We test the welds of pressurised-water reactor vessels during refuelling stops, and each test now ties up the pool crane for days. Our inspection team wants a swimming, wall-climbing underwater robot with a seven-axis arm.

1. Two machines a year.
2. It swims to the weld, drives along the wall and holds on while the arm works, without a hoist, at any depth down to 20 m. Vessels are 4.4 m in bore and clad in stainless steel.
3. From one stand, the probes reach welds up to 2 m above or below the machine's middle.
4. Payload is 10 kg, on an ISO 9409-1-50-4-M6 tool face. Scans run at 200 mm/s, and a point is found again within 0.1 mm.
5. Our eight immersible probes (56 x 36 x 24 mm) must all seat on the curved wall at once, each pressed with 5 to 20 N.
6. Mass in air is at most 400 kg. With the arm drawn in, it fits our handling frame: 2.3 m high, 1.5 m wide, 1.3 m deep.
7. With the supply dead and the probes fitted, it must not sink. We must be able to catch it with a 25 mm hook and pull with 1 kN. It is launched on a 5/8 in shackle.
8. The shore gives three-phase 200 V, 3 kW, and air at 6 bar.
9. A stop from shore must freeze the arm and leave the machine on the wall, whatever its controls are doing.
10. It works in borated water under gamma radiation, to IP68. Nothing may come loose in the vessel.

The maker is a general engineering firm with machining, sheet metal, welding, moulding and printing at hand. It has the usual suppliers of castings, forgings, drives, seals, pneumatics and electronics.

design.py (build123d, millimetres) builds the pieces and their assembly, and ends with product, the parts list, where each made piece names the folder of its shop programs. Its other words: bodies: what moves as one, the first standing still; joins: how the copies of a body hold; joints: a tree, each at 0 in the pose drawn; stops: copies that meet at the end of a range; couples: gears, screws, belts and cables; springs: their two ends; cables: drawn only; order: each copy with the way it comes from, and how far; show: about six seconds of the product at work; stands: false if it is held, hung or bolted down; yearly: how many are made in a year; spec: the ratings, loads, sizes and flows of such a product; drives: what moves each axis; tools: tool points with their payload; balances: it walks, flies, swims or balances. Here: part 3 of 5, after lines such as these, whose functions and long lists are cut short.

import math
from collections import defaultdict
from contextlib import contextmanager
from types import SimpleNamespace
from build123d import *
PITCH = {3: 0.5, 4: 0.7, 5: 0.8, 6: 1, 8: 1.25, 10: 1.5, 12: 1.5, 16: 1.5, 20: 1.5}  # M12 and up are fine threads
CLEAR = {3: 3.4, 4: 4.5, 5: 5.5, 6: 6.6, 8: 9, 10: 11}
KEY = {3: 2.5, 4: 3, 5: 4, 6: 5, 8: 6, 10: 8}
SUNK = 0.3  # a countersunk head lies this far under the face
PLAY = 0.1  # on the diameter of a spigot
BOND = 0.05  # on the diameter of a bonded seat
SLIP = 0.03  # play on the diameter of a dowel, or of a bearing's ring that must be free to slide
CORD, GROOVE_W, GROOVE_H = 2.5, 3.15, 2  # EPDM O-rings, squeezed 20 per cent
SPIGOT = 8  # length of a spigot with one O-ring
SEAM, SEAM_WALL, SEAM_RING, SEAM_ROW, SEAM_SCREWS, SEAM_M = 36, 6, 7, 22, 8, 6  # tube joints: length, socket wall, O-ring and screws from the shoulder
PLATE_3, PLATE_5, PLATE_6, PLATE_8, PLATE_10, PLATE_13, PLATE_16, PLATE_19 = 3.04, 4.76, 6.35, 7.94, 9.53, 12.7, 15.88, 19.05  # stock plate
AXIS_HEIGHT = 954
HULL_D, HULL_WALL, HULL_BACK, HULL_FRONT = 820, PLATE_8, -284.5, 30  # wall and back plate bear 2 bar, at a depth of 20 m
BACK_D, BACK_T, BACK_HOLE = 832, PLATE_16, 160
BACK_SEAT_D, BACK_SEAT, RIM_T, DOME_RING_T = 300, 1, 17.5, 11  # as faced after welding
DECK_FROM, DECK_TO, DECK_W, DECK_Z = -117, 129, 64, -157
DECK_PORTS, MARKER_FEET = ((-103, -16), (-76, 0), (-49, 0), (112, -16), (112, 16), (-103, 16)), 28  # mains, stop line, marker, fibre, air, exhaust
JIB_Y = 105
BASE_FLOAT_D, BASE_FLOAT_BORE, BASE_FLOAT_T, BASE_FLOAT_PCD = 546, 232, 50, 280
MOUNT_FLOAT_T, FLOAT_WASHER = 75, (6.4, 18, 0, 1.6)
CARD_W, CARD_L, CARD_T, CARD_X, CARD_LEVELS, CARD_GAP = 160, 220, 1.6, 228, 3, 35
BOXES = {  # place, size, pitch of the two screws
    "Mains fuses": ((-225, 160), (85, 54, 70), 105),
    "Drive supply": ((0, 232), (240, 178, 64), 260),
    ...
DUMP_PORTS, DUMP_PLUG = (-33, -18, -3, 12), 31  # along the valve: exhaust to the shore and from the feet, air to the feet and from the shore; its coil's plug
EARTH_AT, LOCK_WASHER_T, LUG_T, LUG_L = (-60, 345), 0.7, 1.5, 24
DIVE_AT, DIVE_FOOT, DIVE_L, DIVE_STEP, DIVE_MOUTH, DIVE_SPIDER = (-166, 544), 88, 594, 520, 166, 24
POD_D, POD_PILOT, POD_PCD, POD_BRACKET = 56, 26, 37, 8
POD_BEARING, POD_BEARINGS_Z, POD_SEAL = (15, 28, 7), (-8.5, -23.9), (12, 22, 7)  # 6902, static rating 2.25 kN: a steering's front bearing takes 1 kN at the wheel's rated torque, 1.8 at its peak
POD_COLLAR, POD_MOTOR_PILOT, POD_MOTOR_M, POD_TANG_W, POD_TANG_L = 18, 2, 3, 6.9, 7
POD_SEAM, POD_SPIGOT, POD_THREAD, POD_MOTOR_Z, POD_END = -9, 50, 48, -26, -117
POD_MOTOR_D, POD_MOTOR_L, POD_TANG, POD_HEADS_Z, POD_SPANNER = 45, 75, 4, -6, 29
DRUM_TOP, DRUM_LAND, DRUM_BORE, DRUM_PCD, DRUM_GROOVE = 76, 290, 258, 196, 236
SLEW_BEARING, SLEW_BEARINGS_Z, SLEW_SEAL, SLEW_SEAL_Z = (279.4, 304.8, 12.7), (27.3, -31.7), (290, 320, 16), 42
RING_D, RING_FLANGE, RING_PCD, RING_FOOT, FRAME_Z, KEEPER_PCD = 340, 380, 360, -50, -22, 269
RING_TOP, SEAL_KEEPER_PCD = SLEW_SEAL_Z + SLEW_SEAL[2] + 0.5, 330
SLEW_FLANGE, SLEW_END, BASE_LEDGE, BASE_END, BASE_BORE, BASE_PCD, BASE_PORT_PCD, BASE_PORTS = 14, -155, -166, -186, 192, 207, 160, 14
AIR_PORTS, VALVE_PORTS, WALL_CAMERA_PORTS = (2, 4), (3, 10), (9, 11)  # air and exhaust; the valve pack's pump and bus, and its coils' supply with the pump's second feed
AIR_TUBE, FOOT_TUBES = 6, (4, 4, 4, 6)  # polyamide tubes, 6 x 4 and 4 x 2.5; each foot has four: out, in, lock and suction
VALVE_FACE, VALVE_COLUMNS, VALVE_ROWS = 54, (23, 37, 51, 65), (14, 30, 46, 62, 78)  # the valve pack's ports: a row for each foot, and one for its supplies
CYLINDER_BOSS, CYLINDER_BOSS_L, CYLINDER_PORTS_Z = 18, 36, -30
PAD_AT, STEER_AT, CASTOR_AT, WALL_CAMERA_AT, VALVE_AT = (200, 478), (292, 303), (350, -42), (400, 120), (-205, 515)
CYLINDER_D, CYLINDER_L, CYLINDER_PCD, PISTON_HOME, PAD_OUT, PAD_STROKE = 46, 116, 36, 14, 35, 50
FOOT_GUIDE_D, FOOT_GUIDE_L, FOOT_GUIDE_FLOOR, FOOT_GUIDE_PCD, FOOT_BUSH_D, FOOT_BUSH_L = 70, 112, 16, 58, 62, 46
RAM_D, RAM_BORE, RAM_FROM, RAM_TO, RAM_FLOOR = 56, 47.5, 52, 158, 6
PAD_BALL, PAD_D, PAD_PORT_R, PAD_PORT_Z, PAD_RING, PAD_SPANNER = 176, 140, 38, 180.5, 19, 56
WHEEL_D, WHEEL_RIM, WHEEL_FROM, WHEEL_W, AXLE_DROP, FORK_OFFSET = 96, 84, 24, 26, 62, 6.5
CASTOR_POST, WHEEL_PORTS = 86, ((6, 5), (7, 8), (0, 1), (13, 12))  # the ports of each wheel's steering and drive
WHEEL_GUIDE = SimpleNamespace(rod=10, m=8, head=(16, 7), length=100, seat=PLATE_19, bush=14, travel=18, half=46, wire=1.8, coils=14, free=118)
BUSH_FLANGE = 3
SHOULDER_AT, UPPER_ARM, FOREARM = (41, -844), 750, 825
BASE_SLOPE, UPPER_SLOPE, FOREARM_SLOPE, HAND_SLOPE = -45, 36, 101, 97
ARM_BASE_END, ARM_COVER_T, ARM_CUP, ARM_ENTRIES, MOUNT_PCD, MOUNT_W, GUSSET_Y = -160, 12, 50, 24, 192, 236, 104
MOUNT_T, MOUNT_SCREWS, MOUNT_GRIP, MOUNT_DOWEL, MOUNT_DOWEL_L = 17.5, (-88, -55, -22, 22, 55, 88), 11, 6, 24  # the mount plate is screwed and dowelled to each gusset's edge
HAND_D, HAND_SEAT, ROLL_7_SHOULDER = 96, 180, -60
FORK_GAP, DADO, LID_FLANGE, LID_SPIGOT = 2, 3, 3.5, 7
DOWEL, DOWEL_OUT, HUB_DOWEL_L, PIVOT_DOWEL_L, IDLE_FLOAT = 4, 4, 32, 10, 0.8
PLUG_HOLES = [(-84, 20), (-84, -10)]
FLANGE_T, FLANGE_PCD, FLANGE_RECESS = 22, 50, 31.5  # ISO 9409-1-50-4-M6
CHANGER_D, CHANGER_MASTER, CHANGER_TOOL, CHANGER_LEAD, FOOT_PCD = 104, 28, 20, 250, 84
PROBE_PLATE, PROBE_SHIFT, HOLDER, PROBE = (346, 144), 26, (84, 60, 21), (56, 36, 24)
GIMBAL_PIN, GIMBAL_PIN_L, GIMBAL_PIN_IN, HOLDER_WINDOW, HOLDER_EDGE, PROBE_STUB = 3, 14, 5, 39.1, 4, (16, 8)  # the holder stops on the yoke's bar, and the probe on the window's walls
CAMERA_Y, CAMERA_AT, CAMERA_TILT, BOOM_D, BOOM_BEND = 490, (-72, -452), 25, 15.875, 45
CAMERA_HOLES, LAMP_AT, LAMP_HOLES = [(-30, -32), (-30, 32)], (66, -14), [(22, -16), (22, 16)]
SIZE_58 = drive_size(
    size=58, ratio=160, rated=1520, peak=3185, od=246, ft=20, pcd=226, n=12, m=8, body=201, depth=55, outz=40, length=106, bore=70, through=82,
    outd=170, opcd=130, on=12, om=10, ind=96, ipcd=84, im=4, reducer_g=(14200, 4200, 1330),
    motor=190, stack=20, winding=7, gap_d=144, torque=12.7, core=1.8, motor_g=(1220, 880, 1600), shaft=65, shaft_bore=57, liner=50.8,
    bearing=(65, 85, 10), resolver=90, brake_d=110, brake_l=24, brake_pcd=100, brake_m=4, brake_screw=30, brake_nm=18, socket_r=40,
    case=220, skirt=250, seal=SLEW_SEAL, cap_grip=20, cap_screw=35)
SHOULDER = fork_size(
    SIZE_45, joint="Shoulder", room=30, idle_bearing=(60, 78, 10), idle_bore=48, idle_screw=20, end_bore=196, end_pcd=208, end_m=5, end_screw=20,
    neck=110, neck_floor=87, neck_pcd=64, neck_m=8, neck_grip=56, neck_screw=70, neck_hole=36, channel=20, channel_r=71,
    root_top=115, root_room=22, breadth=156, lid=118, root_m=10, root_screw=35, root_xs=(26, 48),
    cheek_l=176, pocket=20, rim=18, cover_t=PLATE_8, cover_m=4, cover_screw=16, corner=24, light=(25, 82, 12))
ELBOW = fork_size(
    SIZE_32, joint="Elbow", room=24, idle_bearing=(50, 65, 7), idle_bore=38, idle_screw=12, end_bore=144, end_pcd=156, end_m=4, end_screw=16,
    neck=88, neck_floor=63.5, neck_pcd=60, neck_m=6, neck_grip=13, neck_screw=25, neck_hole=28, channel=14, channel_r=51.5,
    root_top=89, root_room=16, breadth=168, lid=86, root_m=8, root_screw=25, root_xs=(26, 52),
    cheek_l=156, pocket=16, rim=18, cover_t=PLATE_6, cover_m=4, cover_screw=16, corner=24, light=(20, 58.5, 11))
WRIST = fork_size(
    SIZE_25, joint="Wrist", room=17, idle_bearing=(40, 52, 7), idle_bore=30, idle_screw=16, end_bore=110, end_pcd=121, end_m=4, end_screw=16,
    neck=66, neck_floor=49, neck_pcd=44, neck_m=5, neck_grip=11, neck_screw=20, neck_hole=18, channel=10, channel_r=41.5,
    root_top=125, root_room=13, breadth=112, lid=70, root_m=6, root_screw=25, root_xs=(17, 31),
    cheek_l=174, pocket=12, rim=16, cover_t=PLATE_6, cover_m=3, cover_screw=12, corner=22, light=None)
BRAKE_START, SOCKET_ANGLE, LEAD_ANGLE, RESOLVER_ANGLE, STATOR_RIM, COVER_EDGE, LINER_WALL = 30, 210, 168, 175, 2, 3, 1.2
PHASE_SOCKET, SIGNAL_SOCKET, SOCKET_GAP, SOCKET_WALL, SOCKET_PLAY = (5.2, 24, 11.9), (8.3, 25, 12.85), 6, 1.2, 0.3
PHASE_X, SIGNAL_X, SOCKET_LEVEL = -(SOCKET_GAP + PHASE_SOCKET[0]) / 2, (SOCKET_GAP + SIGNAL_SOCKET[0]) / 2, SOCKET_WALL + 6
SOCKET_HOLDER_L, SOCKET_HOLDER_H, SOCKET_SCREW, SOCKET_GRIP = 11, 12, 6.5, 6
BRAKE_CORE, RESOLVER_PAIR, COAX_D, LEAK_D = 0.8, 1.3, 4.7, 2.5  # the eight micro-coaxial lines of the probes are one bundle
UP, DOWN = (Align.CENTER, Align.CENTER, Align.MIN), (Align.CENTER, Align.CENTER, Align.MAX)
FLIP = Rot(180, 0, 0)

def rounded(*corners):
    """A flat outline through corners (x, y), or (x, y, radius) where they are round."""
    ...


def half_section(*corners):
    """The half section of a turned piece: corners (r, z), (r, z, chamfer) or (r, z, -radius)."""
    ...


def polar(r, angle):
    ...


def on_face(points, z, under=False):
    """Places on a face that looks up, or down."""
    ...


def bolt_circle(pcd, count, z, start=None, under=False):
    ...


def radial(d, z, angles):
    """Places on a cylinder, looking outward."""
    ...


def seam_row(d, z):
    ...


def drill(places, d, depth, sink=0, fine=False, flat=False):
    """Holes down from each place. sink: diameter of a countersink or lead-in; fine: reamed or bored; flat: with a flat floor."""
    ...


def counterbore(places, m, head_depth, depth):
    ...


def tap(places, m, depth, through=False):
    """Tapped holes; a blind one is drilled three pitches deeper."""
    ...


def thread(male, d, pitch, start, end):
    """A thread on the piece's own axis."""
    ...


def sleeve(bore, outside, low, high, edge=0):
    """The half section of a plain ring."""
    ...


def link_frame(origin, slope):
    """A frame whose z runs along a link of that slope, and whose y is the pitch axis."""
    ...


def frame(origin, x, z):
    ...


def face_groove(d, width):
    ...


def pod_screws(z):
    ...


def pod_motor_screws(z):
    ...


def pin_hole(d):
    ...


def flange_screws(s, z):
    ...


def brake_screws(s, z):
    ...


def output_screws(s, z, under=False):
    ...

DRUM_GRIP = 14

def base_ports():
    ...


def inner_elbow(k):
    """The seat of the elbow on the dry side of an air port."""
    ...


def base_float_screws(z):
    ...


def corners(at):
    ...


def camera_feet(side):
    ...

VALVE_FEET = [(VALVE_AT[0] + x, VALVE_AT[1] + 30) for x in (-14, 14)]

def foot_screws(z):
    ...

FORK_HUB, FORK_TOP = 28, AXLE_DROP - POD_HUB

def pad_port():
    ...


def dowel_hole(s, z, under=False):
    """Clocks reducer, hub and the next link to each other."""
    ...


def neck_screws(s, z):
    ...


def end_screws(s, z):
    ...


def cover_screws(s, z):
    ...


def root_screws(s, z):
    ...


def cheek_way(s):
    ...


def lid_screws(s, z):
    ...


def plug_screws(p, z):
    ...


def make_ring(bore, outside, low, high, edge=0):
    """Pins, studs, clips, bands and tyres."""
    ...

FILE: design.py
def make_stator(s):
    """The lamination stack with its end windings."""
    r, bore, coil = s.motor / 2, s.gap_d / 2, s.motor / 2 - STATOR_RIM - 1
    low, high = s.stack_foot - s.winding, s.stack_top + s.winding
    with BuildPart() as stator:
        revolve(half_section(
            (bore, s.stack_foot), (bore + 1.3, s.stack_foot), (bore + 1.3, low, 1.2), (coil, low, 1.2), (coil, s.stack_foot), (r, s.stack_foot),
            (r, s.stack_top), (coil, s.stack_top), (coil, high, 1.2), (bore + 1.3, high, 1.2), (bore + 1.3, s.stack_top), (bore, s.stack_top)), Axis.Z)
    return stator.part


def make_rotor(s):
    with BuildPart() as rotor:
        revolve(sleeve(s.shaft + 1, s.gap_d - 1.2, s.stack_foot - 2, s.stack_top + 2, 0.3), Axis.Z)
        drill(bolt_circle(s.ipcd, 6, s.stack_top + 2), KEY[s.im] + 1, s.stack + 4)  # a key reaches the shaft's screws through these
    return rotor.part


def make_resolver_stator(s):
    return make_ring((s.resolver + s.shaft) / 2 + 0.6, s.resolver, s.resolver_top - 12, s.resolver_top, 0.3)


def make_resolver_rotor(s):
    return make_ring(s.shaft, (s.resolver + s.shaft) / 2, s.resolver_top - 12, s.resolver_top - 0.5, 0.3)


def socket_seat(s):
    """On the brake's back: x points outward, the joint's own leads come from +y and the looms from -y."""
    return Rot(0, 0, SOCKET_ANGLE) * Pos(s.socket_r, 0, s.brake_end) * FLIP


def make_brake(s):
    bore, room = s.shaft / 2 + 1, s.brake_pcd / 2 - 3.2
    with BuildPart() as brake:
        revolve(half_section(
            (bore, s.brake_end), (s.brake_d / 2, s.brake_end, 0.4), (s.brake_d / 2, s.brake_top), (bore, s.brake_top), (bore, s.brake_top - 3), (room, s.brake_top - 3),
            (room, s.brake_top - 7), (bore, s.brake_top - 7)), Axis.Z)
        drill(brake_screws(s, s.brake_end), CLEAR[s.brake_m], s.brake_l)
        with Locations(Rot(0, 0, RESOLVER_ANGLE) * Pos(s.brake_d / 2, 0, s.brake_top)):  # the resolver's leads pass here
            Box(s.brake_d - s.resolver + 8, 4, 2.5, align=DOWN, mode=Mode.SUBTRACT)
        tap([socket_seat(s) * Pos(0, SOCKET_SCREW)], 3, 5, through=True)
    return brake.part


def make_brake_disc(s):
    with BuildPart() as disc:
        with BuildSketch(Plane.XY.offset(s.brake_top - 6.85)):
            Circle(s.brake_pcd / 2 - 3.6)
            Circle(s.shaft / 2 + 0.02, mode=Mode.SUBTRACT)
            with Locations(((s.shaft - BOND) / 2 - 0.95, 0)):
                Rectangle(2, 2 * math.sqrt(s.shaft), align=(Align.MIN, Align.CENTER))
        extrude(amount=3.7)
    return disc.part


def make_joint_socket(size, x, ways, latched=False):
    """A socket at +y with its plug in it. ways: their pitch, and how many lie across and above each other."""
    (thick, length, height), (pitch, across, above) = size, ways
    with BuildPart() as pair:
        with Locations((x, 0, SOCKET_WALL)):
            Box(thick, length, height, align=UP)
        with BuildSketch(Plane.XZ):
            with Locations((x, SOCKET_WALL + height / 2)):
                Rectangle(thick, height)
                Rectangle(thick - 1, height - 1, mode=Mode.SUBTRACT)
        extrude(amount=0.4, mode=Mode.SUBTRACT)  # where the two part
        for side in (-1, 1):
            with BuildSketch(Plane.XZ.offset(side * length / 2)):
                with Locations((x, SOCKET_WALL + height / 2)):
                    with GridLocations(pitch, pitch, across, above):
                        Circle(pitch / 3)
            extrude(amount=-3 * side, mode=Mode.SUBTRACT)
        if latched:
            with Locations((x + thick / 2, -5, SOCKET_WALL + height / 2)):
                Box(4, 9, 4)
    return pair.part


def make_pod_motor():
    """The rim of its pilot lies behind the rear bearing's outer ring."""
    end, pilot, rim = POD_MOTOR_Z - POD_MOTOR_L, (POD_BEARING[1] - SLIP) / 2, POD_MOTOR_Z + POD_MOTOR_PILOT
    with BuildPart() as motor:
        revolve(half_section((0, end), (POD_MOTOR_D / 2, end, 1.5), (POD_MOTOR_D / 2, POD_MOTOR_Z, 0.3), (pilot, POD_MOTOR_Z), (pilot, rim, 0.3), (pilot - 2, rim), (pilot - 2, rim - 1),
            (4.05, rim - 1), (4.05, POD_MOTOR_Z - 20), (0, POD_MOTOR_Z - 20)), Axis.Z)
        tap(pod_motor_screws(POD_MOTOR_Z), POD_MOTOR_M, 8, through=True)
    return motor.part


def make_pod_motor_shaft():
    shoulder = POD_BEARINGS_Z[1] - 0.3
    with BuildPart() as shaft:
        revolve(sleeve(0, 8, POD_MOTOR_Z - 19.9, shoulder), Axis.Z)
        with Locations((0, 0, shoulder)):
            Box(POD_TANG_W, POD_TANG, POD_TANG_L - 0.2, align=UP)
    return shaft.part


def make_penetrator(m):
    """A moulded right-angle cable entry. Its threaded stem is turned by its hexagon while the elbow stays aimed; the cable leaves along +x, at m above the seat."""
    with BuildPart() as body:
        revolve(half_section((0.33 * m, -8), (m / 2, -8, 0.6), (m / 2, 0), (0.65 * m, 0), (0.65 * m, 1.6 * m, -m / 4), (0, 1.6 * m), (0, 1.35 * m), (0.33 * m, 1.35 * m)), Axis.Z)
        with BuildSketch():
            RegularPolygon(0.7 * m, 6, major_radius=False)
            Circle(0.6 * m, mode=Mode.SUBTRACT)
        extrude(amount=0.35 * m)
        with Locations(Pos(0.4 * m, 0, m) * Rot(0, 90, 0)):
            Cone(0.48 * m, 0.42 * m, 1.1 * m, align=UP)
        with Locations(Pos(0, 0, m) * Rot(0, 90, 0)):
            Cylinder(0.31 * m, 1.5 * m, align=UP, mode=Mode.SUBTRACT)
        thread(True, m, PITCH[m], 0, -8)
    return body.part


def make_relief_valve():
    with BuildPart() as valve:
        revolve(half_section((7, -10), (10, -10, 0.6), (10, 0), (13, 0), (13, 30, 2), (0, 30), (0, 6), (7, 6)), Axis.Z)
        with BuildSketch():
            RegularPolygon(13.5, 6, major_radius=False)
            Circle(12, mode=Mode.SUBTRACT)
        extrude(amount=8)
        drill(radial(26, 15, range(0, 360, 90)), 8, 4)  # the outlets behind its poppet
        thread(True, 20, PITCH[20], 0, -10)
    return valve.part


def make_gland():
    with BuildPart() as gland:
        revolve(half_section((4.5, -8), (8, -8, 0.5), (8, 0), (7.6, 0), (7.6, 5.5), (10.6, 5.5), (10.6, 25, -4), (4.5, 25)), Axis.Z)
        with BuildSketch():
            RegularPolygon(9.5, 6, major_radius=False)
            Circle(5, mode=Mode.SUBTRACT)
        extrude(amount=3.5)
    return gland.part


CONNECTOR_L = 64


def make_connector(m, barrel=8):
    """On a long barrel, the plug from the shore goes into the keyed mouth, and its ring screws onto the thread."""
    sleeve_r = 1.25 * m
    with BuildPart() as connector:
        revolve(half_section(
            (0, -barrel), (m / 2, -barrel, 0.6), (m / 2, 0), (0.9 * m, 0), (0.9 * m, 8), (sleeve_r, 8, 2), (sleeve_r, 40, -6), (0.8 * m, 42), (8, CONNECTOR_L, -2), (0, CONNECTOR_L)), Axis.Z)
        with Locations((0, 0, 11)):
            with PolarLocations(sleeve_r + 1, 10):  # grip of the locking sleeve
                Cylinder(3, 22, align=UP, mode=Mode.SUBTRACT)
        if barrel > 8:
            with BuildSketch(Plane.XY.offset(-barrel)):
                Circle(0.35 * m)
                with Locations((0.35 * m, 0)):
                    Rectangle(3, 2.5, mode=Mode.SUBTRACT)
            extrude(amount=16, mode=Mode.SUBTRACT)
        thread(True, m, PITCH[m], 0, -barrel)
    return connector.part


PLUG_SLANT, PLUG_RISE = 15, 20


def plug_barrel(p):
    return Pos(0, 0, PLUG_RISE + p.sunk) * Rot(0, 90 - PLUG_SLANT, 0)


def make_slanted_plug(p):
    """z = 0 is the face of its flange, which has the O-ring's groove."""
    pilot, stem = (p.port - 2 * PLAY) / 2, 0.35 * p.d
    with BuildPart() as plug:
        revolve(half_section((0, p.t), (pilot - 1.5, p.t), (pilot - 1.5, -4), (pilot, -4, 0.5), (pilot, 0), (p.flange / 2, 0, 0.3), (p.flange / 2, p.t, 0.5), (stem, p.t),
            (stem, PLUG_RISE + p.sunk), (0, PLUG_RISE + p.sunk)), Axis.Z)
        extrude(face_groove(p.ring, GROOVE_W), GROOVE_H, mode=Mode.SUBTRACT)
        drill(plug_screws(p, p.t), CLEAR[p.m], p.t)
        with Locations(plug_barrel(p)):
            Sphere(p.d / 2 - 1.5)
            Cylinder(p.d / 2 - 2, p.length, align=UP)
            with Locations((0, 0, 0.72 * p.length)):
                Cylinder(p.d / 2 + 2, 0.2 * p.length, align=UP)
    return plug.part


INLINE_TOP, INLINE_FOOT = 125, -70


def inline_barrel():
    return Pos(PLUG_HOLES[0][0] - 6, 0, PLATE_5 + 20) * Rot(0, 0, -27) * Rot(-90, 0, 0)


def make_inline_plug():
    with BuildPart() as plug:
        with Locations((PLUG_HOLES[0][0], 5, PLATE_5)):
            Box(20, 46, 14, align=UP)
        with Locations(inline_barrel()):
            with Locations((0, 0, INLINE_FOOT)):
                Cylinder(10, INLINE_TOP - INLINE_FOOT, align=UP)
                Cylinder(18, 42, align=UP)
        tap(on_face(PLUG_HOLES, PLATE_5, under=True), 4, 6.5, through=True)
    return plug.part


def cylinder_ports():
    """Out, in and lock."""
    return radial(CYLINDER_BOSS, CYLINDER_PORTS_Z, (270, 0, 90))


def make_cylinder():
    """Its nose holds the rod lock. Its three ports are in the boss that reaches through the frame."""
    r, nose = CYLINDER_D / 2, PISTON_HOME + PAD_STROKE + 15
    with BuildPart() as body:
        revolve(half_section((0, 0), (r, 0, 1), (r, CYLINDER_L, 2), (10.05, CYLINDER_L), (10.05, nose), (20, nose), (20, PISTON_HOME), (0, PISTON_HOME)), Axis.Z)
        with BuildSketch():
            RectangleRounded(CYLINDER_BOSS, CYLINDER_BOSS, 3)
        extrude(amount=-CYLINDER_BOSS_L)
        tap(bolt_circle(CYLINDER_PCD, 4, 0, under=True), 5, 12, through=True)
        tap(cylinder_ports(), 5, 6, through=True)
    return body.part


def make_cylinder_rod():
    piston, tip = PISTON_HOME + PAD_OUT, RAM_TO - RAM_FLOOR
    with BuildPart() as rod:
        revolve(half_section((0, piston), (19.95, piston), (19.95, piston + 15), (10, piston + 15), (10, tip, 0.5), (0, tip)), Axis.Z)
        tap([Pos(0, 0, tip)], 10, 14, through=True)
    return rod.part


def make_swivel_stud():
    """A spanner on its hexagon screws it into the rod, which the rod lock holds."""
    with BuildPart() as stud:
        revolve(half_section((0, RAM_TO - 18), (5, RAM_TO - 18, 0.5), (5, PAD_BALL), (0, PAD_BALL)), Axis.Z)
        with BuildSketch(Plane.XY.offset(RAM_TO)):
            RegularPolygon(8.5, 6, major_radius=False)
        extrude(amount=6)
        with Locations((0, 0, PAD_BALL)):
            Sphere(10)
        thread(True, 10, PITCH[10], RAM_TO, RAM_TO - 18)
    return stud.part


def make_swivel_socket():
    """A key of 8 in the end of its stub holds it while the pad is screwed on."""
    end = PAD_BALL + 20
    with BuildPart() as cup:
        revolve(half_section((3, PAD_BALL - 5), (17, PAD_BALL - 5, 1), (17, PAD_BALL + 10), (8, PAD_BALL + 10), (8, end, 0.6), (0, end), (0, PAD_BALL), (3, PAD_BALL)), Axis.Z)
        with Locations((0, 0, PAD_BALL)):
            Sphere(10.04, mode=Mode.SUBTRACT)
        with BuildSketch(Plane.XY.offset(end)):
            RegularPolygon(4, 6, major_radius=False)
        extrude(amount=-7, mode=Mode.SUBTRACT)
        thread(True, 16, PITCH[16], PAD_BALL + 10 + GROOVE_H, end)
    return cup.part


def make_pad_lip():
    """The lip seals; the tread within it lies on the wall, and its sipes let the water out from under it."""
    r, z, tread = PAD_D / 2 - 8, PAD_BALL + 21, PAD_PORT_R + 5
    with BuildPart() as lip:
        revolve(half_section((r + 0.02, z - 8), (r + 4, z - 8), (r + 8, z + 8), (r + 7, z + 10), (r - 2, z + 3), (tread, z + 3), (tread, z), (r + 0.02, z)), Axis.Z)
        with Locations((0, 0, z + 1.5)):
            with PolarLocations(tread - 1, 18):
                Box(r - 3 - tread, 2, 2, align=(Align.MIN, Align.CENTER, Align.MIN), mode=Mode.SUBTRACT)
    return lip.part


ELBOW_AXIS, ELBOW_REACH = 13, 21


def make_push_in_elbow():
    """Seals under its hexagon; the tube leaves along +x."""
    with BuildPart() as elbow:
        revolve(half_section((0, -5), (3, -5, 0.6), (3, 0), (4, 0), (4, 4), (6.4, 4), (6.4, ELBOW_AXIS + 6.4, -4), (0, ELBOW_AXIS + 6.4)), Axis.Z)
        with BuildSketch():
            RegularPolygon(5, 6, major_radius=False)
        extrude(amount=4)
        with Locations(Pos(0, 0, ELBOW_AXIS) * Rot(0, 90, 0)):
            Cylinder(5.5, ELBOW_REACH, align=UP)
            Cylinder(3.1, ELBOW_REACH, align=UP, mode=Mode.SUBTRACT)
        drill([Pos(0, 0, ELBOW_AXIS)], 3, ELBOW_AXIS + 5)
        thread(True, 6, PITCH[6], 0, -5)
    return elbow.part


def make_push_in_fitting():
    """Straight, M5 for a tube of 4; it seals under its hexagon."""
    with BuildPart() as fitting:
        revolve(half_section((1.25, -4), (2.5, -4, 0.5), (2.5, 0), (4.9, 0), (4.9, 14.5, 0.6), (2.95, 14.5), (2.95, 15.6), (4, 15.6), (4, 16.7), (2.1, 16.7), (2.1, 1.7), (1.25, 1.7)), Axis.Z)
        with BuildSketch():
            RegularPolygon(5, 6, major_radius=False)
            Circle(4, mode=Mode.SUBTRACT)
        extrude(amount=4)
        thread(True, 5, PITCH[5], 0, -4)
    return fitting.part


def push_in_ports(places, tube):
    """Push-in cartridges that are sunk in a valve's face, with their release collars."""
    with Locations(*places):
        Cylinder(tube / 2 + 2, 2.5, align=UP)
    drill([p * Pos(0, 0, 2.5) for p in places], tube + 2 * PLAY, 17, flat=True)


def make_guide_rod(g):
    """A shoulder screw to ISO 7379, with its thread cut down to the plate's thickness; z = 0 is under its head."""
    end, (head, height) = -g.length - 7.5, g.head
    with BuildPart() as rod:
        revolve(half_section((0, end), (g.m / 2, end, 0.5), (g.m / 2, -g.length), (g.rod / 2, -g.length), (g.rod / 2, 0), (head / 2, 0), (head / 2, height, 0.6), (0, height)), Axis.Z)
        with BuildSketch(Plane.XY.offset(height)):
            RegularPolygon(g.rod / 4, 6, major_radius=False)
        extrude(amount=-3.5, mode=Mode.SUBTRACT)
        thread(True, g.m, PITCH[g.m], -g.length, end)
    return rod.part


def make_ball_castor():
    with BuildPart() as castor:
        revolve(half_section((0, -16), (6, -16, 0.6), (6, 0), (50, 0, -24), (50, 62, -10), (0, 62)), Axis.Z)
        with Locations((0, 0, 50)):
            Sphere(40)
        thread(True, 12, PITCH[12], 0, -16)
    return castor.part


WALL_CAMERA_OUT = 22  # its axis from the frame's face


def make_wall_camera(side):
    """Stands upright on its foot, which lies on the frame at x = -22; the lamp ring and the dome port look up."""
    with BuildPart() as camera:
        revolve(half_section((0, -85), (34, -85, -10), (34, 25), (50, 55), (50, 98), (62, 98, 1), (62, 108, 1), (34, 108), (34, 156, -28), (0, 156)), Axis.Z)
        with Locations((-WALL_CAMERA_OUT, side * 54, 0)):
            Box(14, 108, 74, align=(Align.MIN, Align.CENTER, Align.CENTER))
        tap([Pos(-WALL_CAMERA_OUT, side * 95, z) * Rot(0, -90, 0) for z in (-25, 25)], 6, 12, through=True)
    return camera.part

def valve_port(row, column):
    return Pos(VALVE_COLUMNS[column], -VALVE_FACE, VALVE_ROWS[row]) * Rot(90, 0, 0)


def make_valve_pack():
    """Stands upright, with its flat against the frame at x = 0, and its manifold toward the robot's middle."""
    with BuildPart() as pack:
        with Locations((44, 0, 0)):
            Cylinder(44, 92, align=UP)
        fillet(pack.edges().filter_by(GeomType.CIRCLE), 4)
        with Locations((0, 0, 15)):
            Box(20, 46, 30, align=(Align.MIN, Align.CENTER, Align.MIN))
        with Locations((44, 0, 5)):
            Box(60, VALVE_FACE, 82, align=(Align.CENTER, Align.MAX, Align.MIN))
        for column, tube in enumerate(FOOT_TUBES):
            push_in_ports([valve_port(row, column) for row in range(4)], tube)
        push_in_ports([valve_port(4, column) for column in (2, 3)], AIR_TUBE)
        with Locations(*[valve_port(4, column) for column in (0, 1)]):  # its two cables are moulded in
            Cone(6, 4.5, 10, align=UP)
        tap([Pos(0, y, 30) * Rot(0, -90, 0) for y in (-14, 14)], 6, 12, through=True)
    return pack.part


def make_camera():
    """Looks along +x; either flank can lie on its plate."""
    with BuildPart() as camera:
        Box(104, 108, 100)
        fillet(camera.edges(), 6)
        with Locations(*[Pos(52, y, 0) * Rot(0, 90, 0) for y in (-24, 24)]):
            Cylinder(21, 8, align=UP)
            with Locations((0, 0, 3)):
                Cylinder(15, 5, align=UP, mode=Mode.SUBTRACT)
        tap(on_face(CAMERA_HOLES, 50) + on_face(CAMERA_HOLES, -50, under=True), 6, 12, through=True)
    return camera.part


def make_lamp():
    with BuildPart() as lamp:
        Box(84, 80, 72)
        fillet(lamp.edges().filter_by(Axis.X), 10)
        with Locations(Pos(42, 0, 0) * Rot(0, 90, 0)):
            Cylinder(28, 6, align=DOWN, mode=Mode.SUBTRACT)
        tap(on_face(LAMP_HOLES, 36) + on_face(LAMP_HOLES, -36, under=True), 6, 12, through=True)
    return lamp.part


PAN_TOP, TILT_AXIS, MARKER_SEAT = 60, 90, 112


def make_pan_base():
    with BuildPart() as base:
        with BuildSketch():
            RectangleRounded(70, 50, 8)
        extrude(amount=8)
        Cylinder(21, PAN_TOP, align=UP)
        drill([Pos(0, 0, PAN_TOP)], 16.1, 20)
        drill(on_face([(-MARKER_FEET, 0), (MARKER_FEET, 0)], 8), CLEAR[5], 8)
    return base.part


def make_pan_yoke():
    with BuildPart() as yoke:
        revolve(half_section((0, PAN_TOP - 19.9), (8, PAN_TOP - 19.9), (8, PAN_TOP + 0.2), (23, PAN_TOP + 0.2), (23, PAN_TOP + 10), (0, PAN_TOP + 10)), Axis.Z)
        for y in (-20, 12):
            with BuildSketch(Plane.XZ.offset(y)):
                add(rounded((-11, PAN_TOP + 5), (11, PAN_TOP + 5), (11, TILT_AXIS + 11, 10), (-11, TILT_AXIS + 11, 10)))
                with Locations((0, TILT_AXIS)):
                    Circle(5.05, mode=Mode.SUBTRACT)
            extrude(amount=8)
    return yoke.part


def make_tilt_head():
    with BuildPart() as head:
        with Locations(Pos(0, 0, TILT_AXIS) * Rot(90, 0, 0)):
            Cylinder(14, 23.8)
            Cylinder(5, 40)
        with Locations((0, 0, TILT_AXIS)):
            Cylinder(11, MARKER_SEAT - TILT_AXIS, align=UP)
        tap([Pos(0, 0, MARKER_SEAT)], 6, 12, through=True)
    return head.part


def make_box(name):
    """A cased unit with two mounting tabs and a terminal row."""
    _, (length, width, height), pitch = BOXES[name]
    with BuildPart() as box:
        Box(length, width, height, align=UP)
        fillet(box.edges().filter_by(Axis.Z), 2)
        Box(pitch + 12, 14, 4, align=UP)
        with Locations((0, 0, height)):
            Box(0.6 * length, 10, 8, align=UP)
        drill(on_face([(-pitch / 2, 0), (pitch / 2, 0)], 4), CLEAR[4], 4)
    return box.part


def dump_ports():
    return on_face([(0, y) for y in DUMP_PORTS], BOXES["Dump valve"][1][2])


def make_dump_valve():
    """Without current it shuts off the shore's air, and opens the feet's to the exhaust, which passes through its base."""
    _, (length, width, height), pitch = BOXES["Dump valve"]
    with BuildPart() as valve:
        Box(length, width, height, align=UP)
        fillet(valve.edges().filter_by(Axis.Z), 2)
        Box(pitch + 12, 14, 4, align=UP)
        with Locations((0, DUMP_PLUG, height)):
            Box(16, 16, 20, align=UP)
        push_in_ports(dump_ports(), AIR_TUBE)
        drill(on_face([(-pitch / 2, 0), (pitch / 2, 0)], 4), CLEAR[4], 4)
    return valve.part


def make_depth_sensor():
    with BuildPart() as sensor:
        revolve(half_section((0, -40), (5, -40), (5, -10), (6, -10), (6, 0), (11, 0), (11, 12, 1), (2, 12), (2, 6), (0, 6)), Axis.Z)
        thread(True, 12, PITCH[12], 0, -10)
    return sensor.part


def make_earth_lug():
    with BuildPart() as lug:
        with BuildSketch():
            Circle(6)
            Rectangle(LUG_L, 5, align=(Align.MAX, Align.CENTER))
            Circle(3.2, mode=Mode.SUBTRACT)
        extrude(amount=LUG_T)
        with Locations(Pos(-LUG_L, 0, 3) * Rot(0, 90, 0)):
            Cylinder(2.9, 11, align=UP)
    return lug.part


def make_standoff():
    with BuildPart() as standoff:
        with BuildSketch():
            RegularPolygon(3.5, 6, major_radius=False)
        extrude(amount=CARD_GAP)
        Cylinder(2, 6, align=DOWN)
        tap([Pos(0, 0, CARD_GAP)], 4, 8, through=True)
        thread(True, 4, PITCH[4], 0, -6)
    return standoff.part


def make_changer_master():
    with BuildPart() as master:
        revolve(half_section((0, -5), (FLANGE_RECESS / 2 - 0.03, -5, 0.5), (FLANGE_RECESS / 2 - 0.03, 0), (CHANGER_D / 2, 0, 2), (CHANGER_D / 2, CHANGER_MASTER, 1), (16, CHANGER_MASTER),
            (16, CHANGER_MASTER + 14, 2), (0, CHANGER_MASTER + 14)), Axis.Z)
        counterbore(bolt_circle(FLANGE_PCD, 4, CHANGER_MASTER), 6, CHANGER_MASTER - 13, CHANGER_MASTER)
        drill(on_face([(FLANGE_PCD / 2, 0)], 0, under=True), 6.05, 8)
    return master.part


def make_changer_plate():
    top = CHANGER_MASTER + CHANGER_TOOL
    with BuildPart() as plate:
        revolve(half_section((16.05, CHANGER_MASTER), (CHANGER_D / 2, CHANGER_MASTER, 1), (CHANGER_D / 2, top, 1), (0, top), (0, top - 5), (16.05, top - 5)), Axis.Z)
        tap(bolt_circle(FOOT_PCD, 4, top), 5, 10, through=True)
    return plate.part


def make_probe():
    """z = 0 is the height of its pivots."""
    with BuildPart() as probe:
        with BuildSketch():
            RectangleRounded(*PROBE[:2], 6)
        extrude(amount=PROBE[2] / 2, both=True)
        chamfer(probe.edges().group_by(Axis.Z)[-1], 2)
        with Locations((PROBE_STUB[0], 0, -PROBE[2] / 2)):
            Cylinder(3.5, PROBE_STUB[1], align=DOWN)
        drill(radial(PROBE[0], 0, (0, 180)), GIMBAL_PIN + PLAY, GIMBAL_PIN_IN + 1)
    return probe.part


# ---- Where the pieces go, and in which order
PLACES, BODIES, THREADS = defaultdict(list), defaultdict(list, base=[]), {}
ORDER, JOINS, JOINTS, DRIVES, COUPLES, STOPS, SPRINGS, CABLES = [[]], [], [], [], [], [], [], []
ABOVE, BELOW = (0, 0, 1), (0, 0, -1)


def point(where, x=0, y=0, z=0):
    return [round(v, 4) for v in (where * Pos(x, y, z)).position]


def direction(where, way=ABOVE):
    return [round(v, 6) + 0 for v in (where * Pos(*way)).position - where.position]


def place(piece, body, where):
    PLACES[piece].append(where)
    BODIES[body].append(f"{piece}-{len(PLACES[piece])}")
    return BODIES[body][-1]


def step(copies, way, travel):
    ORDER[-1].append({"put": copies, "from": way, "travel": travel} if ORDER[-1] else {"put": copies})


def put(piece, body, places, way=ABOVE, travel=60, join=None):
    """Puts copies in, each from that way in its own frame. join: (copy, kind)."""
    by_way = defaultdict(list)
    for where in places if isinstance(places, list) else [places]:
        copy = place(piece, body, where)
        by_way[tuple(direction(where, way))].append(copy)
        if join:
            JOINS.append([copy, *join])
    for toward, copies in by_way.items():
        step(copies, list(toward), travel)
    return copy


def unit(where, way, travel, *parts):
    """Puts in the parts (piece, body) or (piece, body, place) of one bought unit."""
    copies = [place(*(*part, where)[:3]) for part in parts]
    step(copies, direction(where, way), travel)
    return copies


@contextmanager
def aside(name, where, way, travel):
    ORDER.append([])
    yield
    steps = ORDER.pop()
    ORDER[-1].append({"group": name, "steps": steps})
    ORDER[-1].append({"put": [f"@{name}"], "from": direction(where, way), "travel": travel})


def within(where, places):
    return [where * p for p in places]


def screws(m, length, body, where, places, kind="Cap"):
    """Cap: stainless. Seal: self-sealing, where a hole leads from the water to a dry room. Steel: class 10.9, dry, where friction carries torque. All are set with thread locker."""
    return put(f"{kind} screw M{m}x{length}", body, within(where, places), ABOVE, length + 10)


def sunk_screws(m, length, body, where, places, kind="Sunk", room=10):
    return put(f"{kind} screw M{m}x{length}", body, [where * p * Pos(0, 0, -SUNK) for p in places], ABOVE, length + room)


def o_ring(d, body, where, z, way):
    return put(f"O ring {d - 2 * GROOVE_H:g}", body, where * Pos(0, 0, z), way, 40)


def face_ring(d, body, where):
    return put(f"O ring {d - CORD:g}", body, where * Pos(0, 0, CORD / 2 - GROOVE_H - 0.25), ABOVE, 20)


def bearing(name, where, way, travel, inner_body, outer_body, seat=None, shaft=None):
    """Its outer ring is pressed into a seat, or its inner ring onto a shaft."""
    inner, outer = unit(where, way, travel, (f"{name} inner ring", inner_body), (f"{name} outer ring", outer_body))
    JOINS.append([outer, seat, "press"] if seat else [inner, shaft, "press"])
    return inner


def float_screws(length, body, where, places):
    put("Float washer", body, within(where, places), ABOVE, 30)
    screws(6, length, body, where, [p * Pos(0, 0, FLOAT_WASHER[3]) for p in places])


def joint(name, kind, on, moves, where, way=ABOVE, **more):
    JOINTS.append({"name": name, "type": kind, "on": on, "moves": moves, "at": point(where), "axis": direction(where, way), **more})


def cable(d, finish, *corners, bend=3.2):
    """A cable through corners (body, point), with bends of so many diameters' radius where there is room."""
    points = [Vector(p) for _, p in corners]
    ways = [(b - a).normalized() for a, b in zip(points, points[1:])]
    cuts = [0, *(bend * d * math.tan(math.radians(a.get_angle(b)) / 2) for a, b in zip(ways, ways[1:])), 0]
    room = [min(1, 0.98 * (b - a).length / max(u + v, 1e-6)) for a, b, u, v in zip(points, points[1:], cuts, cuts[1:])]
    through = [(corners[0][0], points[0], ways[0])]
    for k in range(1, len(points) - 1):
        cut = cuts[k] * min(room[k - 1], room[k])
        through += [(corners[k][0], points[k] - ways[k - 1] * cut, ways[k - 1]), (corners[k][0], points[k] + ways[k] * cut, ways[k])][:2 if cut > 0.3 else 1]
    through.append((corners[-1][0], points[-1], ways[-1]))
    through = [t for t, before in zip(through, [None, *through]) if before is None or (t[1] - before[1]).length > 1.5 or t is through[-1]]
    CABLES.append({"d": d, "finish": finish, "through": [[body, [round(v, 2) for v in p], [round(v, 4) for v in way]] for body, p, way in through]})


def along(body, where, *points):
    return [(body, point(where, *p)) for p in points]


def outlet(body, where, m=12, run=24):
    """The first stretch of a cable that leaves a right-angle penetrator."""
    return along(body, where, (1.5 * m - 2, 0, m), (1.5 * m + run, 0, m))


CENTRE = Pos(0, 0, AXIS_HEIGHT)
HULL = CENTRE * frame((0, 0, 0), (0, 1, 0), (1, 0, 0))
FLANK = CENTRE * frame((0, 0, 0), (1, 0, 0), (0, -1, 0))
BACK = HULL * Pos(0, 0, HULL_BACK)
FRONT = HULL * Pos(0, 0, HULL_FRONT)
SLEW = BACK * Pos(0, 0, BACK_SEAT - BACK_T - DRUM_TOP)
FRAME = SLEW * Pos(0, 0, FRAME_Z)
DECK = CENTRE * Pos(DECK_Z, 0, HULL_D / 2)
SHOULDER_POINT = Vector(SHOULDER_AT[0], 0, AXIS_HEIGHT + SHOULDER_AT[1])
BASE_LINK, UPPER_LINK = link_frame(SHOULDER_POINT, BASE_SLOPE), link_frame(SHOULDER_POINT, UPPER_SLOPE)
ELBOW_FORK = UPPER_LINK * Pos(0, 0, UPPER_ARM)
FORE_LINK = link_frame(ELBOW_FORK.position, FOREARM_SLOPE)
WRIST_FORK = FORE_LINK * Pos(0, 0, FOREARM)
HAND_LINK = link_frame(WRIST_FORK.position, HAND_SLOPE)
ROLL_1, ROLL_3, ROLL_5 = (fork * Pos(0, 0, -s.seat) for fork, s in ((BASE_LINK, SHOULDER), (ELBOW_FORK, ELBOW), (WRIST_FORK, WRIST)))
ROLL_7 = HAND_LINK * Pos(0, 0, HAND_SEAT)


def barrel_frame(s, link):
    return link * Rot(90, 0, 0) * Pos(0, 0, -s.middle)


def cheek_frame(s, fork, far):
    return fork * Rot(0, 0, 180 * far) * Rot(90, 0, 0) * Pos(0, 0, s.span / 2)


def fit_drive(name, s, at, body, housing, out_body, speed, out_at=None, capped=True):
    """Builds a joint's motor, reducer, resolver and brake into its housing. Reducer, shaft, both rotors and the bearing go in, and come out, as one."""
    n, rotor = s.size, f"{name} rotor"
    stator = put(f"Stator {n}", body, at, ABOVE, 140, (housing, "glue"))
    with aside(f"{name} reducer", at, ABOVE, 200):
        _, output, wave = unit(at, ABOVE, 0, (f"Reducer case {n}", body), (f"Reducer output {n}", out_body, out_at or at), (f"Reducer input {n}", rotor))
        shaft = put(f"Motor shaft {n}", rotor, at, BELOW, 20)
        screws(s.im, 8, rotor, at, bolt_circle(s.ipcd, 6, s.input_end - 4, under=True), "Steel")
        magnets = put(f"Rotor {n}", rotor, at, BELOW, 120, (shaft, "glue"))
        bearing(f"Motor bearing {n}", at * Pos(0, 0, s.bearing_top - s.bearing[2]), BELOW, 70, rotor, body, shaft=shaft)
        put(f"Resolver rotor {n}", rotor, at, BELOW, 60, (shaft, "glue"))  # with a retaining compound that a puller parts cold
    if capped:
        o_ring(s.skirt, body, at, -5, ABOVE)
        cap = put(f"Seal cap {n}", body, at, ABOVE, 60)
        screws(s.m, s.cap_screw, body, at, flange_screws(s, s.cap_grip), "Seal")
        put(f"Joint seal {n}", body, at * Pos(0, 0, s.outz + 2), ABOVE, 30, (cap, "press"))  # lip seals are sold 0.3 oversize and drawn as fitted
    else:
        screws(s.m, s.cap_screw, body, at, flange_screws(s, s.ft), "Steel")
    put(f"Resolver stator {n}", body, at, BELOW, 90, (housing, "glue"))
    unit(at, BELOW, 90, (f"Brake {n}", body), (f"Brake disc {n}", rotor))
    screws(s.brake_m, s.brake_screw, body, at, brake_screws(s, s.brake_end))
    seat, leads = at * socket_seat(s), at * Rot(0, 0, LEAD_ANGLE)
    holder = put("Socket holder", body, seat, ABOVE, 60)
    screws(3, 10, body, seat, [Pos(0, SOCKET_SCREW, SOCKET_GRIP)])
    for piece in ("Joint socket", "Joint signal socket"):
        put(piece, body, seat, ABOVE, 60, (holder, "glue"))
    joint(rotor, "hinge", body, rotor, at)
    COUPLES.append({"follows": rotor, "drive": name, "ratio": -s.ratio, "between": [wave, output], "unit": True})
    DRIVES.append({"joint": name, "by": [stator, magnets], "rated": s.rated, "peak": s.peak, "speed": speed, "brake": True})
    end = PHASE_SOCKET[1] / 2
    for k, finish in enumerate(("red rubber", "white rubber", "black rubber")):  # the motor's three phases
        (x, y), fan = polar(1.1, 120 * k), (0, 1, -1)[k]
        level = SOCKET_LEVEL + 3.5 * fan
        cable(s.core, finish, *along(body, seat, (PHASE_X, end - 2, level), (PHASE_X, end + 4 * s.core + 2, level)),
              *along(body, leads, (s.lead_r + x, y, s.brake_end - level), (s.lead_r + x, y, s.bearing_top + 1), (s.gap_d / 2 + 3, 8 * fan, s.bearing_top + 3)))
    cable(1.5, "grey rubber", *along(body, seat, (SIGNAL_X, end - 2, SOCKET_LEVEL), (SIGNAL_X, end + 2, SOCKET_LEVEL)),
          *along(body, at * Rot(0, 0, RESOLVER_ANGLE), (s.lead_r - 0.6, 0, s.brake_end - 3), (s.lead_r - 0.6, 0, s.brake_top - 1.2), (s.resolver / 2 - 3, 0, s.brake_top - 1.2)))
    for finish, side in (("red rubber", -1), ("black rubber", 1)):  # the brake's coil
        cable(BRAKE_CORE, finish, *along(body, seat, (SIGNAL_X + 1.5 * side, end - 2, SOCKET_LEVEL - 4), (SIGNAL_X + 1.5 * side, end + 4, SOCKET_LEVEL - 4)),
              *along(body, leads * Rot(0, 0, 2 * side - 9), (s.lead_r - 1, 0, s.brake_end - 3), (s.lead_r - 1, 0, s.brake_end + 7), (s.brake_d / 2 - 1, 0, s.brake_end + 7)))


def fit_hub(s, at, body, lined):
    hub = put(f"Output hub {s.size}", body, at, ABOVE, 40)
    put("Hub dowel", body, within(at, dowel_hole(s, s.hub_top + DOWEL_OUT - HUB_DOWEL_L)), ABOVE, 40, (hub, "press"))
    o_ring(s.seal[0], body, at, s.hub_top - SPIGOT / 2, ABOVE)
    if lined:
        put(f"Cable liner {s.size}", body, at, ABOVE, 250, (hub, "glue"))


def fit_pitch(name, s, fork, link, fork_body, body, speed, limit, bend):
    """Sets a fork on the roll joint before it, and the barrel with its drive between the cheeks."""
    kind, floor = s.joint, SPIGOT + s.floor
    at, root = barrel_frame(s, link), fork * Pos(0, 0, -s.root_foot)
    near, far = cheek_frame(s, fork, 0), cheek_frame(s, fork, 1)
    put(f"{kind} root", fork_body, root, ABOVE, 40)
    screws(s.om, s.out_screw, fork_body, root, output_screws(s, floor), "Steel")
    lid = root * Pos(0, 0, s.root_t)
    with aside(f"{name} lid", lid, ABOVE, 30):
        put(f"{kind} root lid", fork_body, lid)
        o_ring(s.lid, fork_body, lid, -LID_SPIGOT / 2, BELOW)
    sunk_screws(3, 10, fork_body, lid, lid_screws(s, LID_FLANGE))

    def cheek(where, side):
        with aside(f"{name} {side} cheek", where, ABOVE, 40):
            put(f"{kind} cheek", fork_body, where)
            face_ring(s.way + 6, fork_body, where * Pos(*cheek_way(s), DADO) * FLIP)
        screws(s.root_m, s.root_screw, fork_body, where, root_screws(s, floor), "Seal")

    cheek(far, "far")
    with aside(f"{name} barrel", at, ABOVE, 330):
        barrel = put(f"{kind} barrel", body, at)
        out_at = barrel_frame(s, fork)
        fit_drive(name, s, at, body, barrel, fork_body, speed, out_at)
        with aside(f"{name} barrel end", at, BELOW, 40):
            end = put(f"{kind} barrel end", body, at)
            o_ring(s.end_bore, body, at, s.end_inside - SPIGOT / 2, ABOVE)
            bearing(f"{kind} bearing", at * Pos(0, 0, s.end_inside - 2 - s.idle_bearing[2]), BELOW, 40, fork_body, body, end)
            put(f"Joint seal {s.size}", body, at * Pos(0, 0, s.end_face + s.seal[2] + 1) * FLIP, ABOVE, 30, (end, "press"))
        screws(s.end_m, s.end_screw, body, at, end_screws(s, s.end_inside - SPIGOT - s.end_screw + 2 * s.end_m))
        pivot = put(f"{kind} pivot", fork_body, out_at, BELOW, 50)
        put("Pivot dowel", fork_body, within(out_at, dowel_hole(s, s.end_face - FORK_GAP - SPIGOT - DOWEL_OUT)), BELOW, 20, (pivot, "press"))
        o_ring(s.seal[0], fork_body, out_at, s.end_face - FORK_GAP - SPIGOT / 2, BELOW)
        fit_hub(s, out_at, fork_body, False)
        with aside(f"{name} neck", link, ABOVE, 50):
            put(f"{kind} neck", body, link)
            o_ring(s.neck, body, link, s.neck_floor + SPIGOT / 2, BELOW)
        screws(s.neck_m, s.neck_screw, body, link, neck_screws(s, s.neck_floor + s.neck_grip), "Steel")
    screws(s.om, s.idle_screw, fork_body, far, output_screws(s, floor))
    cheek(near, "near")
    screws(s.om, s.out_screw, fork_body, near, output_screws(s, floor), "Steel")
    for where in (far, near):
        top = where * Pos(0, 0, s.cheek_t)
        put(f"{kind} cover seal", fork_body, top * Pos(0, 0, CORD / 2 - GROOVE_H - 0.25), ABOVE, 20)
        put(f"{kind} cover", fork_body, top, ABOVE, 30)
        holes = cover_screws(s, s.cover_t)
        sunk_screws(s.cover_m, s.cover_screw, fork_body, top, holes[:1] + holes[3:] if s is WRIST and where is near else holes)
    joint(name, "hinge", fork_body, body, link, (0, -1, 0), range=[-limit - bend, limit - bend])


def tube_joint(outside, body, where, shoulder, way):
    sunk_screws(SEAM_M, 12, body, where, seam_row(outside, shoulder + way * SEAM_ROW), "Sunk seal")


def fit_pod(name, at, body, rotor, motor, bracket, turn=0, clock=0):
    """Builds a sealed pod on its bracket; returns its shaft and the seat of its cable entry.
    The can is screwed on round the motor's loose lead, which is then plugged to the entry and pushed back in."""
    nose = put("Pod nose", body, at)
    with aside(f"{name} shaft", at, BELOW, 65):
        shaft = put("Pod shaft", rotor, at * Rot(0, 0, clock))
        for z, way in zip(POD_BEARINGS_Z, (ABOVE, BELOW)):
            bearing("Pod bearing", at * Pos(0, 0, z), way, 45, rotor, body, shaft=shaft)
    o_ring(POD_SPIGOT, body, at, POD_SEAM - 3.75, BELOW)
    by = unit(at, BELOW, 30, (motor, body), (f"{motor} shaft", rotor, at * Rot(0, 0, clock)))
    screws(POD_MOTOR_M, 25, body, at, pod_motor_screws(POD_HEADS_Z), "Seal")
    put("Pod seal", body, at * Pos(0, 0, POD_BRACKET - POD_SEAL[2]), ABOVE, 40, (nose, "press"))
    put(bracket, body, at, ABOVE, 60)
    sunk_screws(4, 16, body, at, pod_screws(POD_BRACKET if bracket == "Wheel fork" else PLATE_8))
    put("Pod can", body, at, BELOW, 110)
    entry = at * Rot(0, 0, turn) * Pos(0, 0, POD_END) * FLIP
    put("Penetrator", body, entry, ABOVE, 20)
    cable(5, "black rubber", *along(body, at, (0, 0, POD_END - 8), (0, 0, POD_MOTOR_Z - POD_MOTOR_L + 1)))
    DRIVES.append({"joint": name, "by": by, **POD_RATINGS[motor]})
    return shaft, entry


POD_RATINGS = {"Gear motor": {"rated": 5, "peak": 10, "speed": 360}, "Thruster motor": {"rated": 1.4, "peak": 2.8, "speed": 8400}}  # a thruster gives 100 N


def cross_pin(at, body, hub_d, shaft):
    put(f"Cross pin {hub_d}", body, at * pin_hole(hub_d)[0] * Pos(0, 0, -hub_d), ABOVE, 60, (shaft, "press"))


def fit_guides(g, name, plate, body, moving, places):
    """Bushes and springs of a sprung slide; each place is a bush's seat, looking toward what moves."""
    bushes = [put(f"{name} bush", body, where, ABOVE, 30, (plate, "press")) for where in places]
    for where in places:
        spring = put(f"{name} spring", body, where * Pos(0, 0, BUSH_FLANGE), ABOVE, g.length)
        SPRINGS.append({"copy": spring, "from": [body, point(where, z=BUSH_FLANGE)], "to": [moving, point(where, z=g.length - g.seat)]})
    return bushes[0]


def over_float(port, *places):
    """The first stretch of a cable from the base's cover: over the float's face, to a place beyond its edge."""
    return outlet("base", port, run=70) + along("base", FRAME, *[(x, y, BASE_LEDGE - FRAME_Z - 12) for x, y in places])


def fit_wheel(k, x, y, plate, port):
    g, carrier, fork, wheel = WHEEL_GUIDE, f"carrier {k}", f"fork {k}", f"wheel {k}"
    seat = FRAME * Pos(x, y, 0) * Rot(0, 0, 180 * (x < 0)) * FLIP
    at = seat * Pos(0, 0, g.length - g.seat)
    axle = at * frame((FORK_OFFSET, 0, AXLE_DROP), (0, -1, 0), (1, 0, 0))
    guides = within(seat, on_face([(-g.half, 0), (g.half, 0)], 0))
    bush = fit_guides(g, "Wheel", plate, "base", carrier, guides)
    inward = 1 if x * y > 0 else -1
    with aside(f"wheel module {k}", at, ABOVE, 160):
        shaft, steer_entry = fit_pod(f"steer {k}", at, carrier, fork, "Gear motor", "Wheel carrier", 90 * inward, -90)
        with aside(f"wheel drive {k}", at, ABOVE, 40):
            axle_shaft, entry = fit_pod(wheel, axle, fork, wheel, "Gear motor", "Wheel fork", 90)
            with aside(f"tyred wheel {k}", axle, ABOVE, 40):
                hub = put("Wheel", wheel, axle)
                put("Tyre", wheel, axle, BELOW, 50, (hub, "glue"))
            cross_pin(axle, wheel, FORK_HUB, axle_shaft)
        cross_pin(at * Rot(0, 0, -90), fork, FORK_HUB, shaft)
    rod = put("Wheel guide rod", carrier, [p * Pos(0, 0, -g.seat) * FLIP for p in guides], ABOVE, 120)
    joint(f"float {k}", "slide", "base", carrier, at, BELOW, range=[0, g.travel])
    STOPS.append({"joint": f"float {k}", "at": 0, "between": [rod, plate]})
    STOPS.append({"joint": f"float {k}", "at": g.travel, "between": [f"Wheel carrier-{k}", bush]})
    joint(f"steer {k}", "hinge", carrier, fork, at, range=[-90, 90])
    joint(wheel, "hinge", fork, wheel, axle)
    sx, sy = math.copysign(1, x), math.copysign(1, y)
    cable(6, "black rubber", *over_float(port[0], (sx * 245, sy * 150)), *along("base", FRAME, (sx * 245, sy * 150, 28), (sx * 325, sy * 225, 28)), *outlet(carrier, steer_entry, run=10)[::-1])
    cable(6, "black rubber", *over_float(port[1], (sx * 150, sy * 235)), *along("base", FRAME, (sx * 80, sy * 300, -95), (sx * 80, sy * 400, -70), (sx * 160, sy * 385, -45)),
          *outlet(fork, entry, run=40)[::-1], bend=6)  # the loop is the steering's slack


def foot_frame(x, y):
    """z looks at the wall, and x at the robot's middle."""
    return FRAME * Pos(x, y, 0) * Rot(0, 0, 180 * (x > 0)) * FLIP


def fit_foot(k, x, y):
    at, rod, pad = foot_frame(x, y), f"rod {k}", f"pad {k}"
    by = unit(at, ABOVE, 50, ("Foot cylinder", "base"), ("Foot rod", rod))
    with aside(f"foot guide {k}", at, ABOVE, 160):
        guide = put("Foot guide", "base", at)
        put("Foot bush", "base", at * Pos(0, 0, FOOT_GUIDE_L - FOOT_BUSH_L), ABOVE, 60, (guide, "press"))
    screws(5, 30, "base", FRAME * Pos(x, y, 0), foot_screws(PLATE_19))
    put("Air fitting", "base", within(at, cylinder_ports()), ABOVE, 20)
    put("Foot ram", rod, at, ABOVE, 120)
    with aside(f"suction pad {k}", at, ABOVE, 40):  # both threads of the swivel are set with thread locker
        plate = put("Pad plate", pad, at)
        face_ring(PAD_RING, pad, at * Pos(0, 0, PAD_BALL + 10) * FLIP)
        swivel = unit(at, BELOW, 40, ("Swivel stud", rod), ("Swivel socket", pad))
        put("Pad lip", pad, at, ABOVE, 30, (plate, "glue"))
        put("Suction elbow", pad, at * pad_port(), ABOVE, 20)
    joint(f"foot {k}", "slide", "base", rod, at, range=[-PAD_OUT, PAD_STROKE - PAD_OUT])
    joint(f"pad tilt {k}", "ball", rod, pad, at * Pos(0, 0, PAD_BALL), range=[-8, 8], holds_by=swivel)
    DRIVES.append({"joint": f"foot {k}", "by": by, "rated": 530, "peak": 750, "speed": 50, "brake": True})


def plumb_foot(k, x, y, pack, row):
    """A foot's four tubes, side by side from its row of the valve pack. They keep to the wall's side of the frame, out of the slewing hull's way."""
    at, side = foot_frame(x, y), math.copysign(1, x)
    way = [(side * 130, 300), (side * 205, 100), (side * 205, -100), (side * 115, -300)] if y < 0 else []
    for column, d in enumerate(FOOT_TUBES):
        start = *along("base", pack * valve_port(row, column), (0, 0, -12), (0, 0, 20 + 12 * row)), *along("base", FRAME, *[(*p, -5 - 5.5 * column) for p in way])
        if column < 3:
            port = cylinder_ports()[column]
            aside_y = (port * Pos(0, 0, 34)).position.Y
            turn = [(76, aside_y, 14), (76, aside_y, CYLINDER_PORTS_Z), (0, aside_y, CYLINDER_PORTS_Z)][:3 if abs(aside_y) > 1 else 2]
            cable(d, "blue rubber", *start, *along("base", at, *turn), *along("base", at * port, (0, 0, 3)), bend=4)
        else:  # the loop is the slack for the stroke
            cable(d, "black rubber", *start, *along("base", FRAME, (side * 110, y - math.copysign(20, y), -70), (side * 50, y - math.copysign(45, y), -115)),
                  *along(f"pad {k}", at * pad_port(), (ELBOW_REACH + 45, 0, ELBOW_AXIS), (5, 0, ELBOW_AXIS)), bend=5)


def fit_base():
    s = SIZE_58
    housing = put("Slew housing", "base", SLEW)
    fit_drive("slew", s, SLEW, "base", housing, "hull", 10, capped=False)
    o_ring(SLEW_SEAL[1], "base", SLEW, RING_FOOT + SPIGOT / 2, ABOVE)
    with aside("slew ring", SLEW, ABOVE, 130):
        ring = put("Slew ring", "base", SLEW)
        with aside("slew drum", SLEW, ABOVE, 120):
            drum = put("Slew drum", "hull", SLEW)
            bearing("Slew bearing", SLEW * Pos(0, 0, SLEW_BEARINGS_Z[0]), BELOW, 90, "hull", "base", shaft=drum)
            put("Bearing spacer", "hull", SLEW, BELOW, 80)
            bearing("Slew bearing", SLEW * Pos(0, 0, SLEW_BEARINGS_Z[1]), BELOW, 30, "hull", "base", shaft=drum)
            keeper = SLEW * Pos(0, 0, SLEW_BEARINGS_Z[1]) * FLIP
            put("Bearing keeper", "hull", keeper, ABOVE, 40)
            sunk_screws(4, 12, "hull", keeper, bolt_circle(KEEPER_PCD, 6, PLATE_5))
        put("Slew seal", "base", SLEW * Pos(0, 0, SLEW_SEAL_Z), ABOVE, 50, (ring, "press"))
        put("Seal keeper", "base", SLEW * Pos(0, 0, RING_TOP), ABOVE, 40)
        sunk_screws(4, 12, "base", SLEW, bolt_circle(SEAL_KEEPER_PCD, 12, RING_TOP + PLATE_5))
    screws(s.om, 25, "hull", SLEW, output_screws(s, s.outz + DRUM_GRIP), "Steel")
    put("Cable liner 58", "hull", SLEW, ABOVE, 230, (drum, "glue"))
    plate = put("Base frame", "base", FRAME, ABOVE, 110)
    screws(8, 60, "base", SLEW, bolt_circle(RING_PCD, 12, RING_FOOT - SLEW_FLANGE, under=True))
    flange = RING_FOOT - SLEW_FLANGE
    for layer in range(2):
        put("Base float", "base", SLEW * Pos(0, 0, flange - layer * BASE_FLOAT_T) * FLIP, ABOVE, 120)
    float_screws(110, "base", SLEW, base_float_screws(flange - 2 * BASE_FLOAT_T))
    ports = within(SLEW, base_ports())
    with aside("base cover", SLEW, BELOW, 40):
        put("Base cover", "base", SLEW)
        o_ring(BASE_BORE, "base", SLEW, SLEW_END + SPIGOT / 2, ABOVE)
        put("Air elbow", "base", [ports[k] for k in AIR_PORTS] + [SLEW * inner_elbow(k) for k in AIR_PORTS], ABOVE, 20)
        put("Penetrator", "base", [port for k, port in enumerate(ports) if k not in AIR_PORTS], ABOVE, 20)
    screws(5, 20, "base", SLEW, bolt_circle(BASE_PCD, 6, BASE_LEDGE, under=True))
    for k, ((x, y), pair) in enumerate(zip(corners(STEER_AT), WHEEL_PORTS), 1):
        fit_wheel(k, x, y, plate, [ports[i] for i in pair])
    for k, (x, y) in enumerate(corners(PAD_AT), 1):
        fit_foot(k, x, y)
    for side, port in zip((-1, 1), [ports[k] for k in WALL_CAMERA_PORTS]):
        post = FRAME * Pos(side * CASTOR_AT[0], CASTOR_AT[1], 0)
        put("Castor post", "base", post * FLIP, ABOVE, 30)
        screws(10, 35, "base", post, [Pos(0, 0, PLATE_19)])
        put("Ball castor", "base", post * FLIP * Pos(0, 0, CASTOR_POST), ABOVE, 30)
        camera = FRAME * frame((side * WALL_CAMERA_AT[0], WALL_CAMERA_AT[1], -WALL_CAMERA_OUT), (0, 0, -1), (0, 1, 0))
        put("Near wall camera" if side < 0 else "Far wall camera", "base", camera, (1, 0, 0), 120)
        screws(6, 30, "base", FRAME, on_face(camera_feet(side), PLATE_19))
        inline = along("base", FRAME, (side * 400, -125, -60), (side * 400, -175, -60))
        coil = along("base", FRAME, *[(side * (362 - 1.7 * k), -200 + y, 12 + z) for k in range(9) for y, z in [polar(60, 180 - 90 * k)]])
        cable(6, "black rubber", *over_float(port, (side * 280, -30)), *along("base", FRAME, (side * 280, -60, -60), (side * 400, -85, -60)), inline[0])
        cable(24, "red rubber", *inline)  # the camera's moulded inline connector; its spare lead is coiled
        cable(6, "black rubber", inline[1], *along("base", FRAME, (side * 400, -245, -60)), *coil, *along("base", FRAME, (side * 400, -150, 35), (side * 400, -30, -WALL_CAMERA_OUT)),
              *along("base", camera, (0, 0, -85)), bend=8)
    pack = FRAME * frame((*VALVE_AT, 0), (0, 0, -1), (0, 1, 0))
    put("Valve pack", "base", pack, ABOVE, 70)
    screws(6, 30, "base", FRAME, on_face(VALVE_FEET, PLATE_19))
    ways = [(-20, 290)], [(-120, -180), (-215, -60), (-200, 100), (-95, 275)], [(40, 290)], [(-60, 285)]
    for column, (k, way) in enumerate(zip(VALVE_PORTS + AIR_PORTS, ways)):
        leaves = along("base", ports[k], (5, 0, ELBOW_AXIS), (88, 0, ELBOW_AXIS)) + over_float(ports[k], *way)[2:] if k in AIR_PORTS else over_float(ports[k], *way)
        cable(6, "blue rubber" if k in AIR_PORTS else "black rubber", *leaves, *along("base", FRAME, (way[-1][0] / 2, 310, -VALVE_COLUMNS[column])),
              *along("base", pack * valve_port(4, column), (0, 0, 90), (0, 0, -12 if k in AIR_PORTS else 8)), bend=5)
    for k, ((x, y), row) in enumerate(zip(corners(PAD_AT), (0, 1, 3, 2)), 1):
        plumb_foot(k, x, y, pack, row)
    face_ring(DRUM_GROOVE, "hull", SLEW * Pos(0, 0, DRUM_TOP))
    joint("slew", "hinge", "base", "hull", SLEW, range=[-180, 180])


def shelf_frame(side, z, thickness):
    return CENTRE * Pos(DIVE_AT[0], side * DIVE_AT[1], z) * (Pos(0, 0, thickness) * FLIP if side > 0 else Pos())


def camera_plate_frame(side):
    return FLANK * Pos(0, 0, -side * CAMERA_Y - PLATE_10 / 2)


JIB = FLANK * Pos(0, 0, -JIB_Y - PLATE_13)

MOUNT = ROLL_1 * Pos(0, 0, ARM_BASE_END - ARM_COVER_T - MOUNT_T)
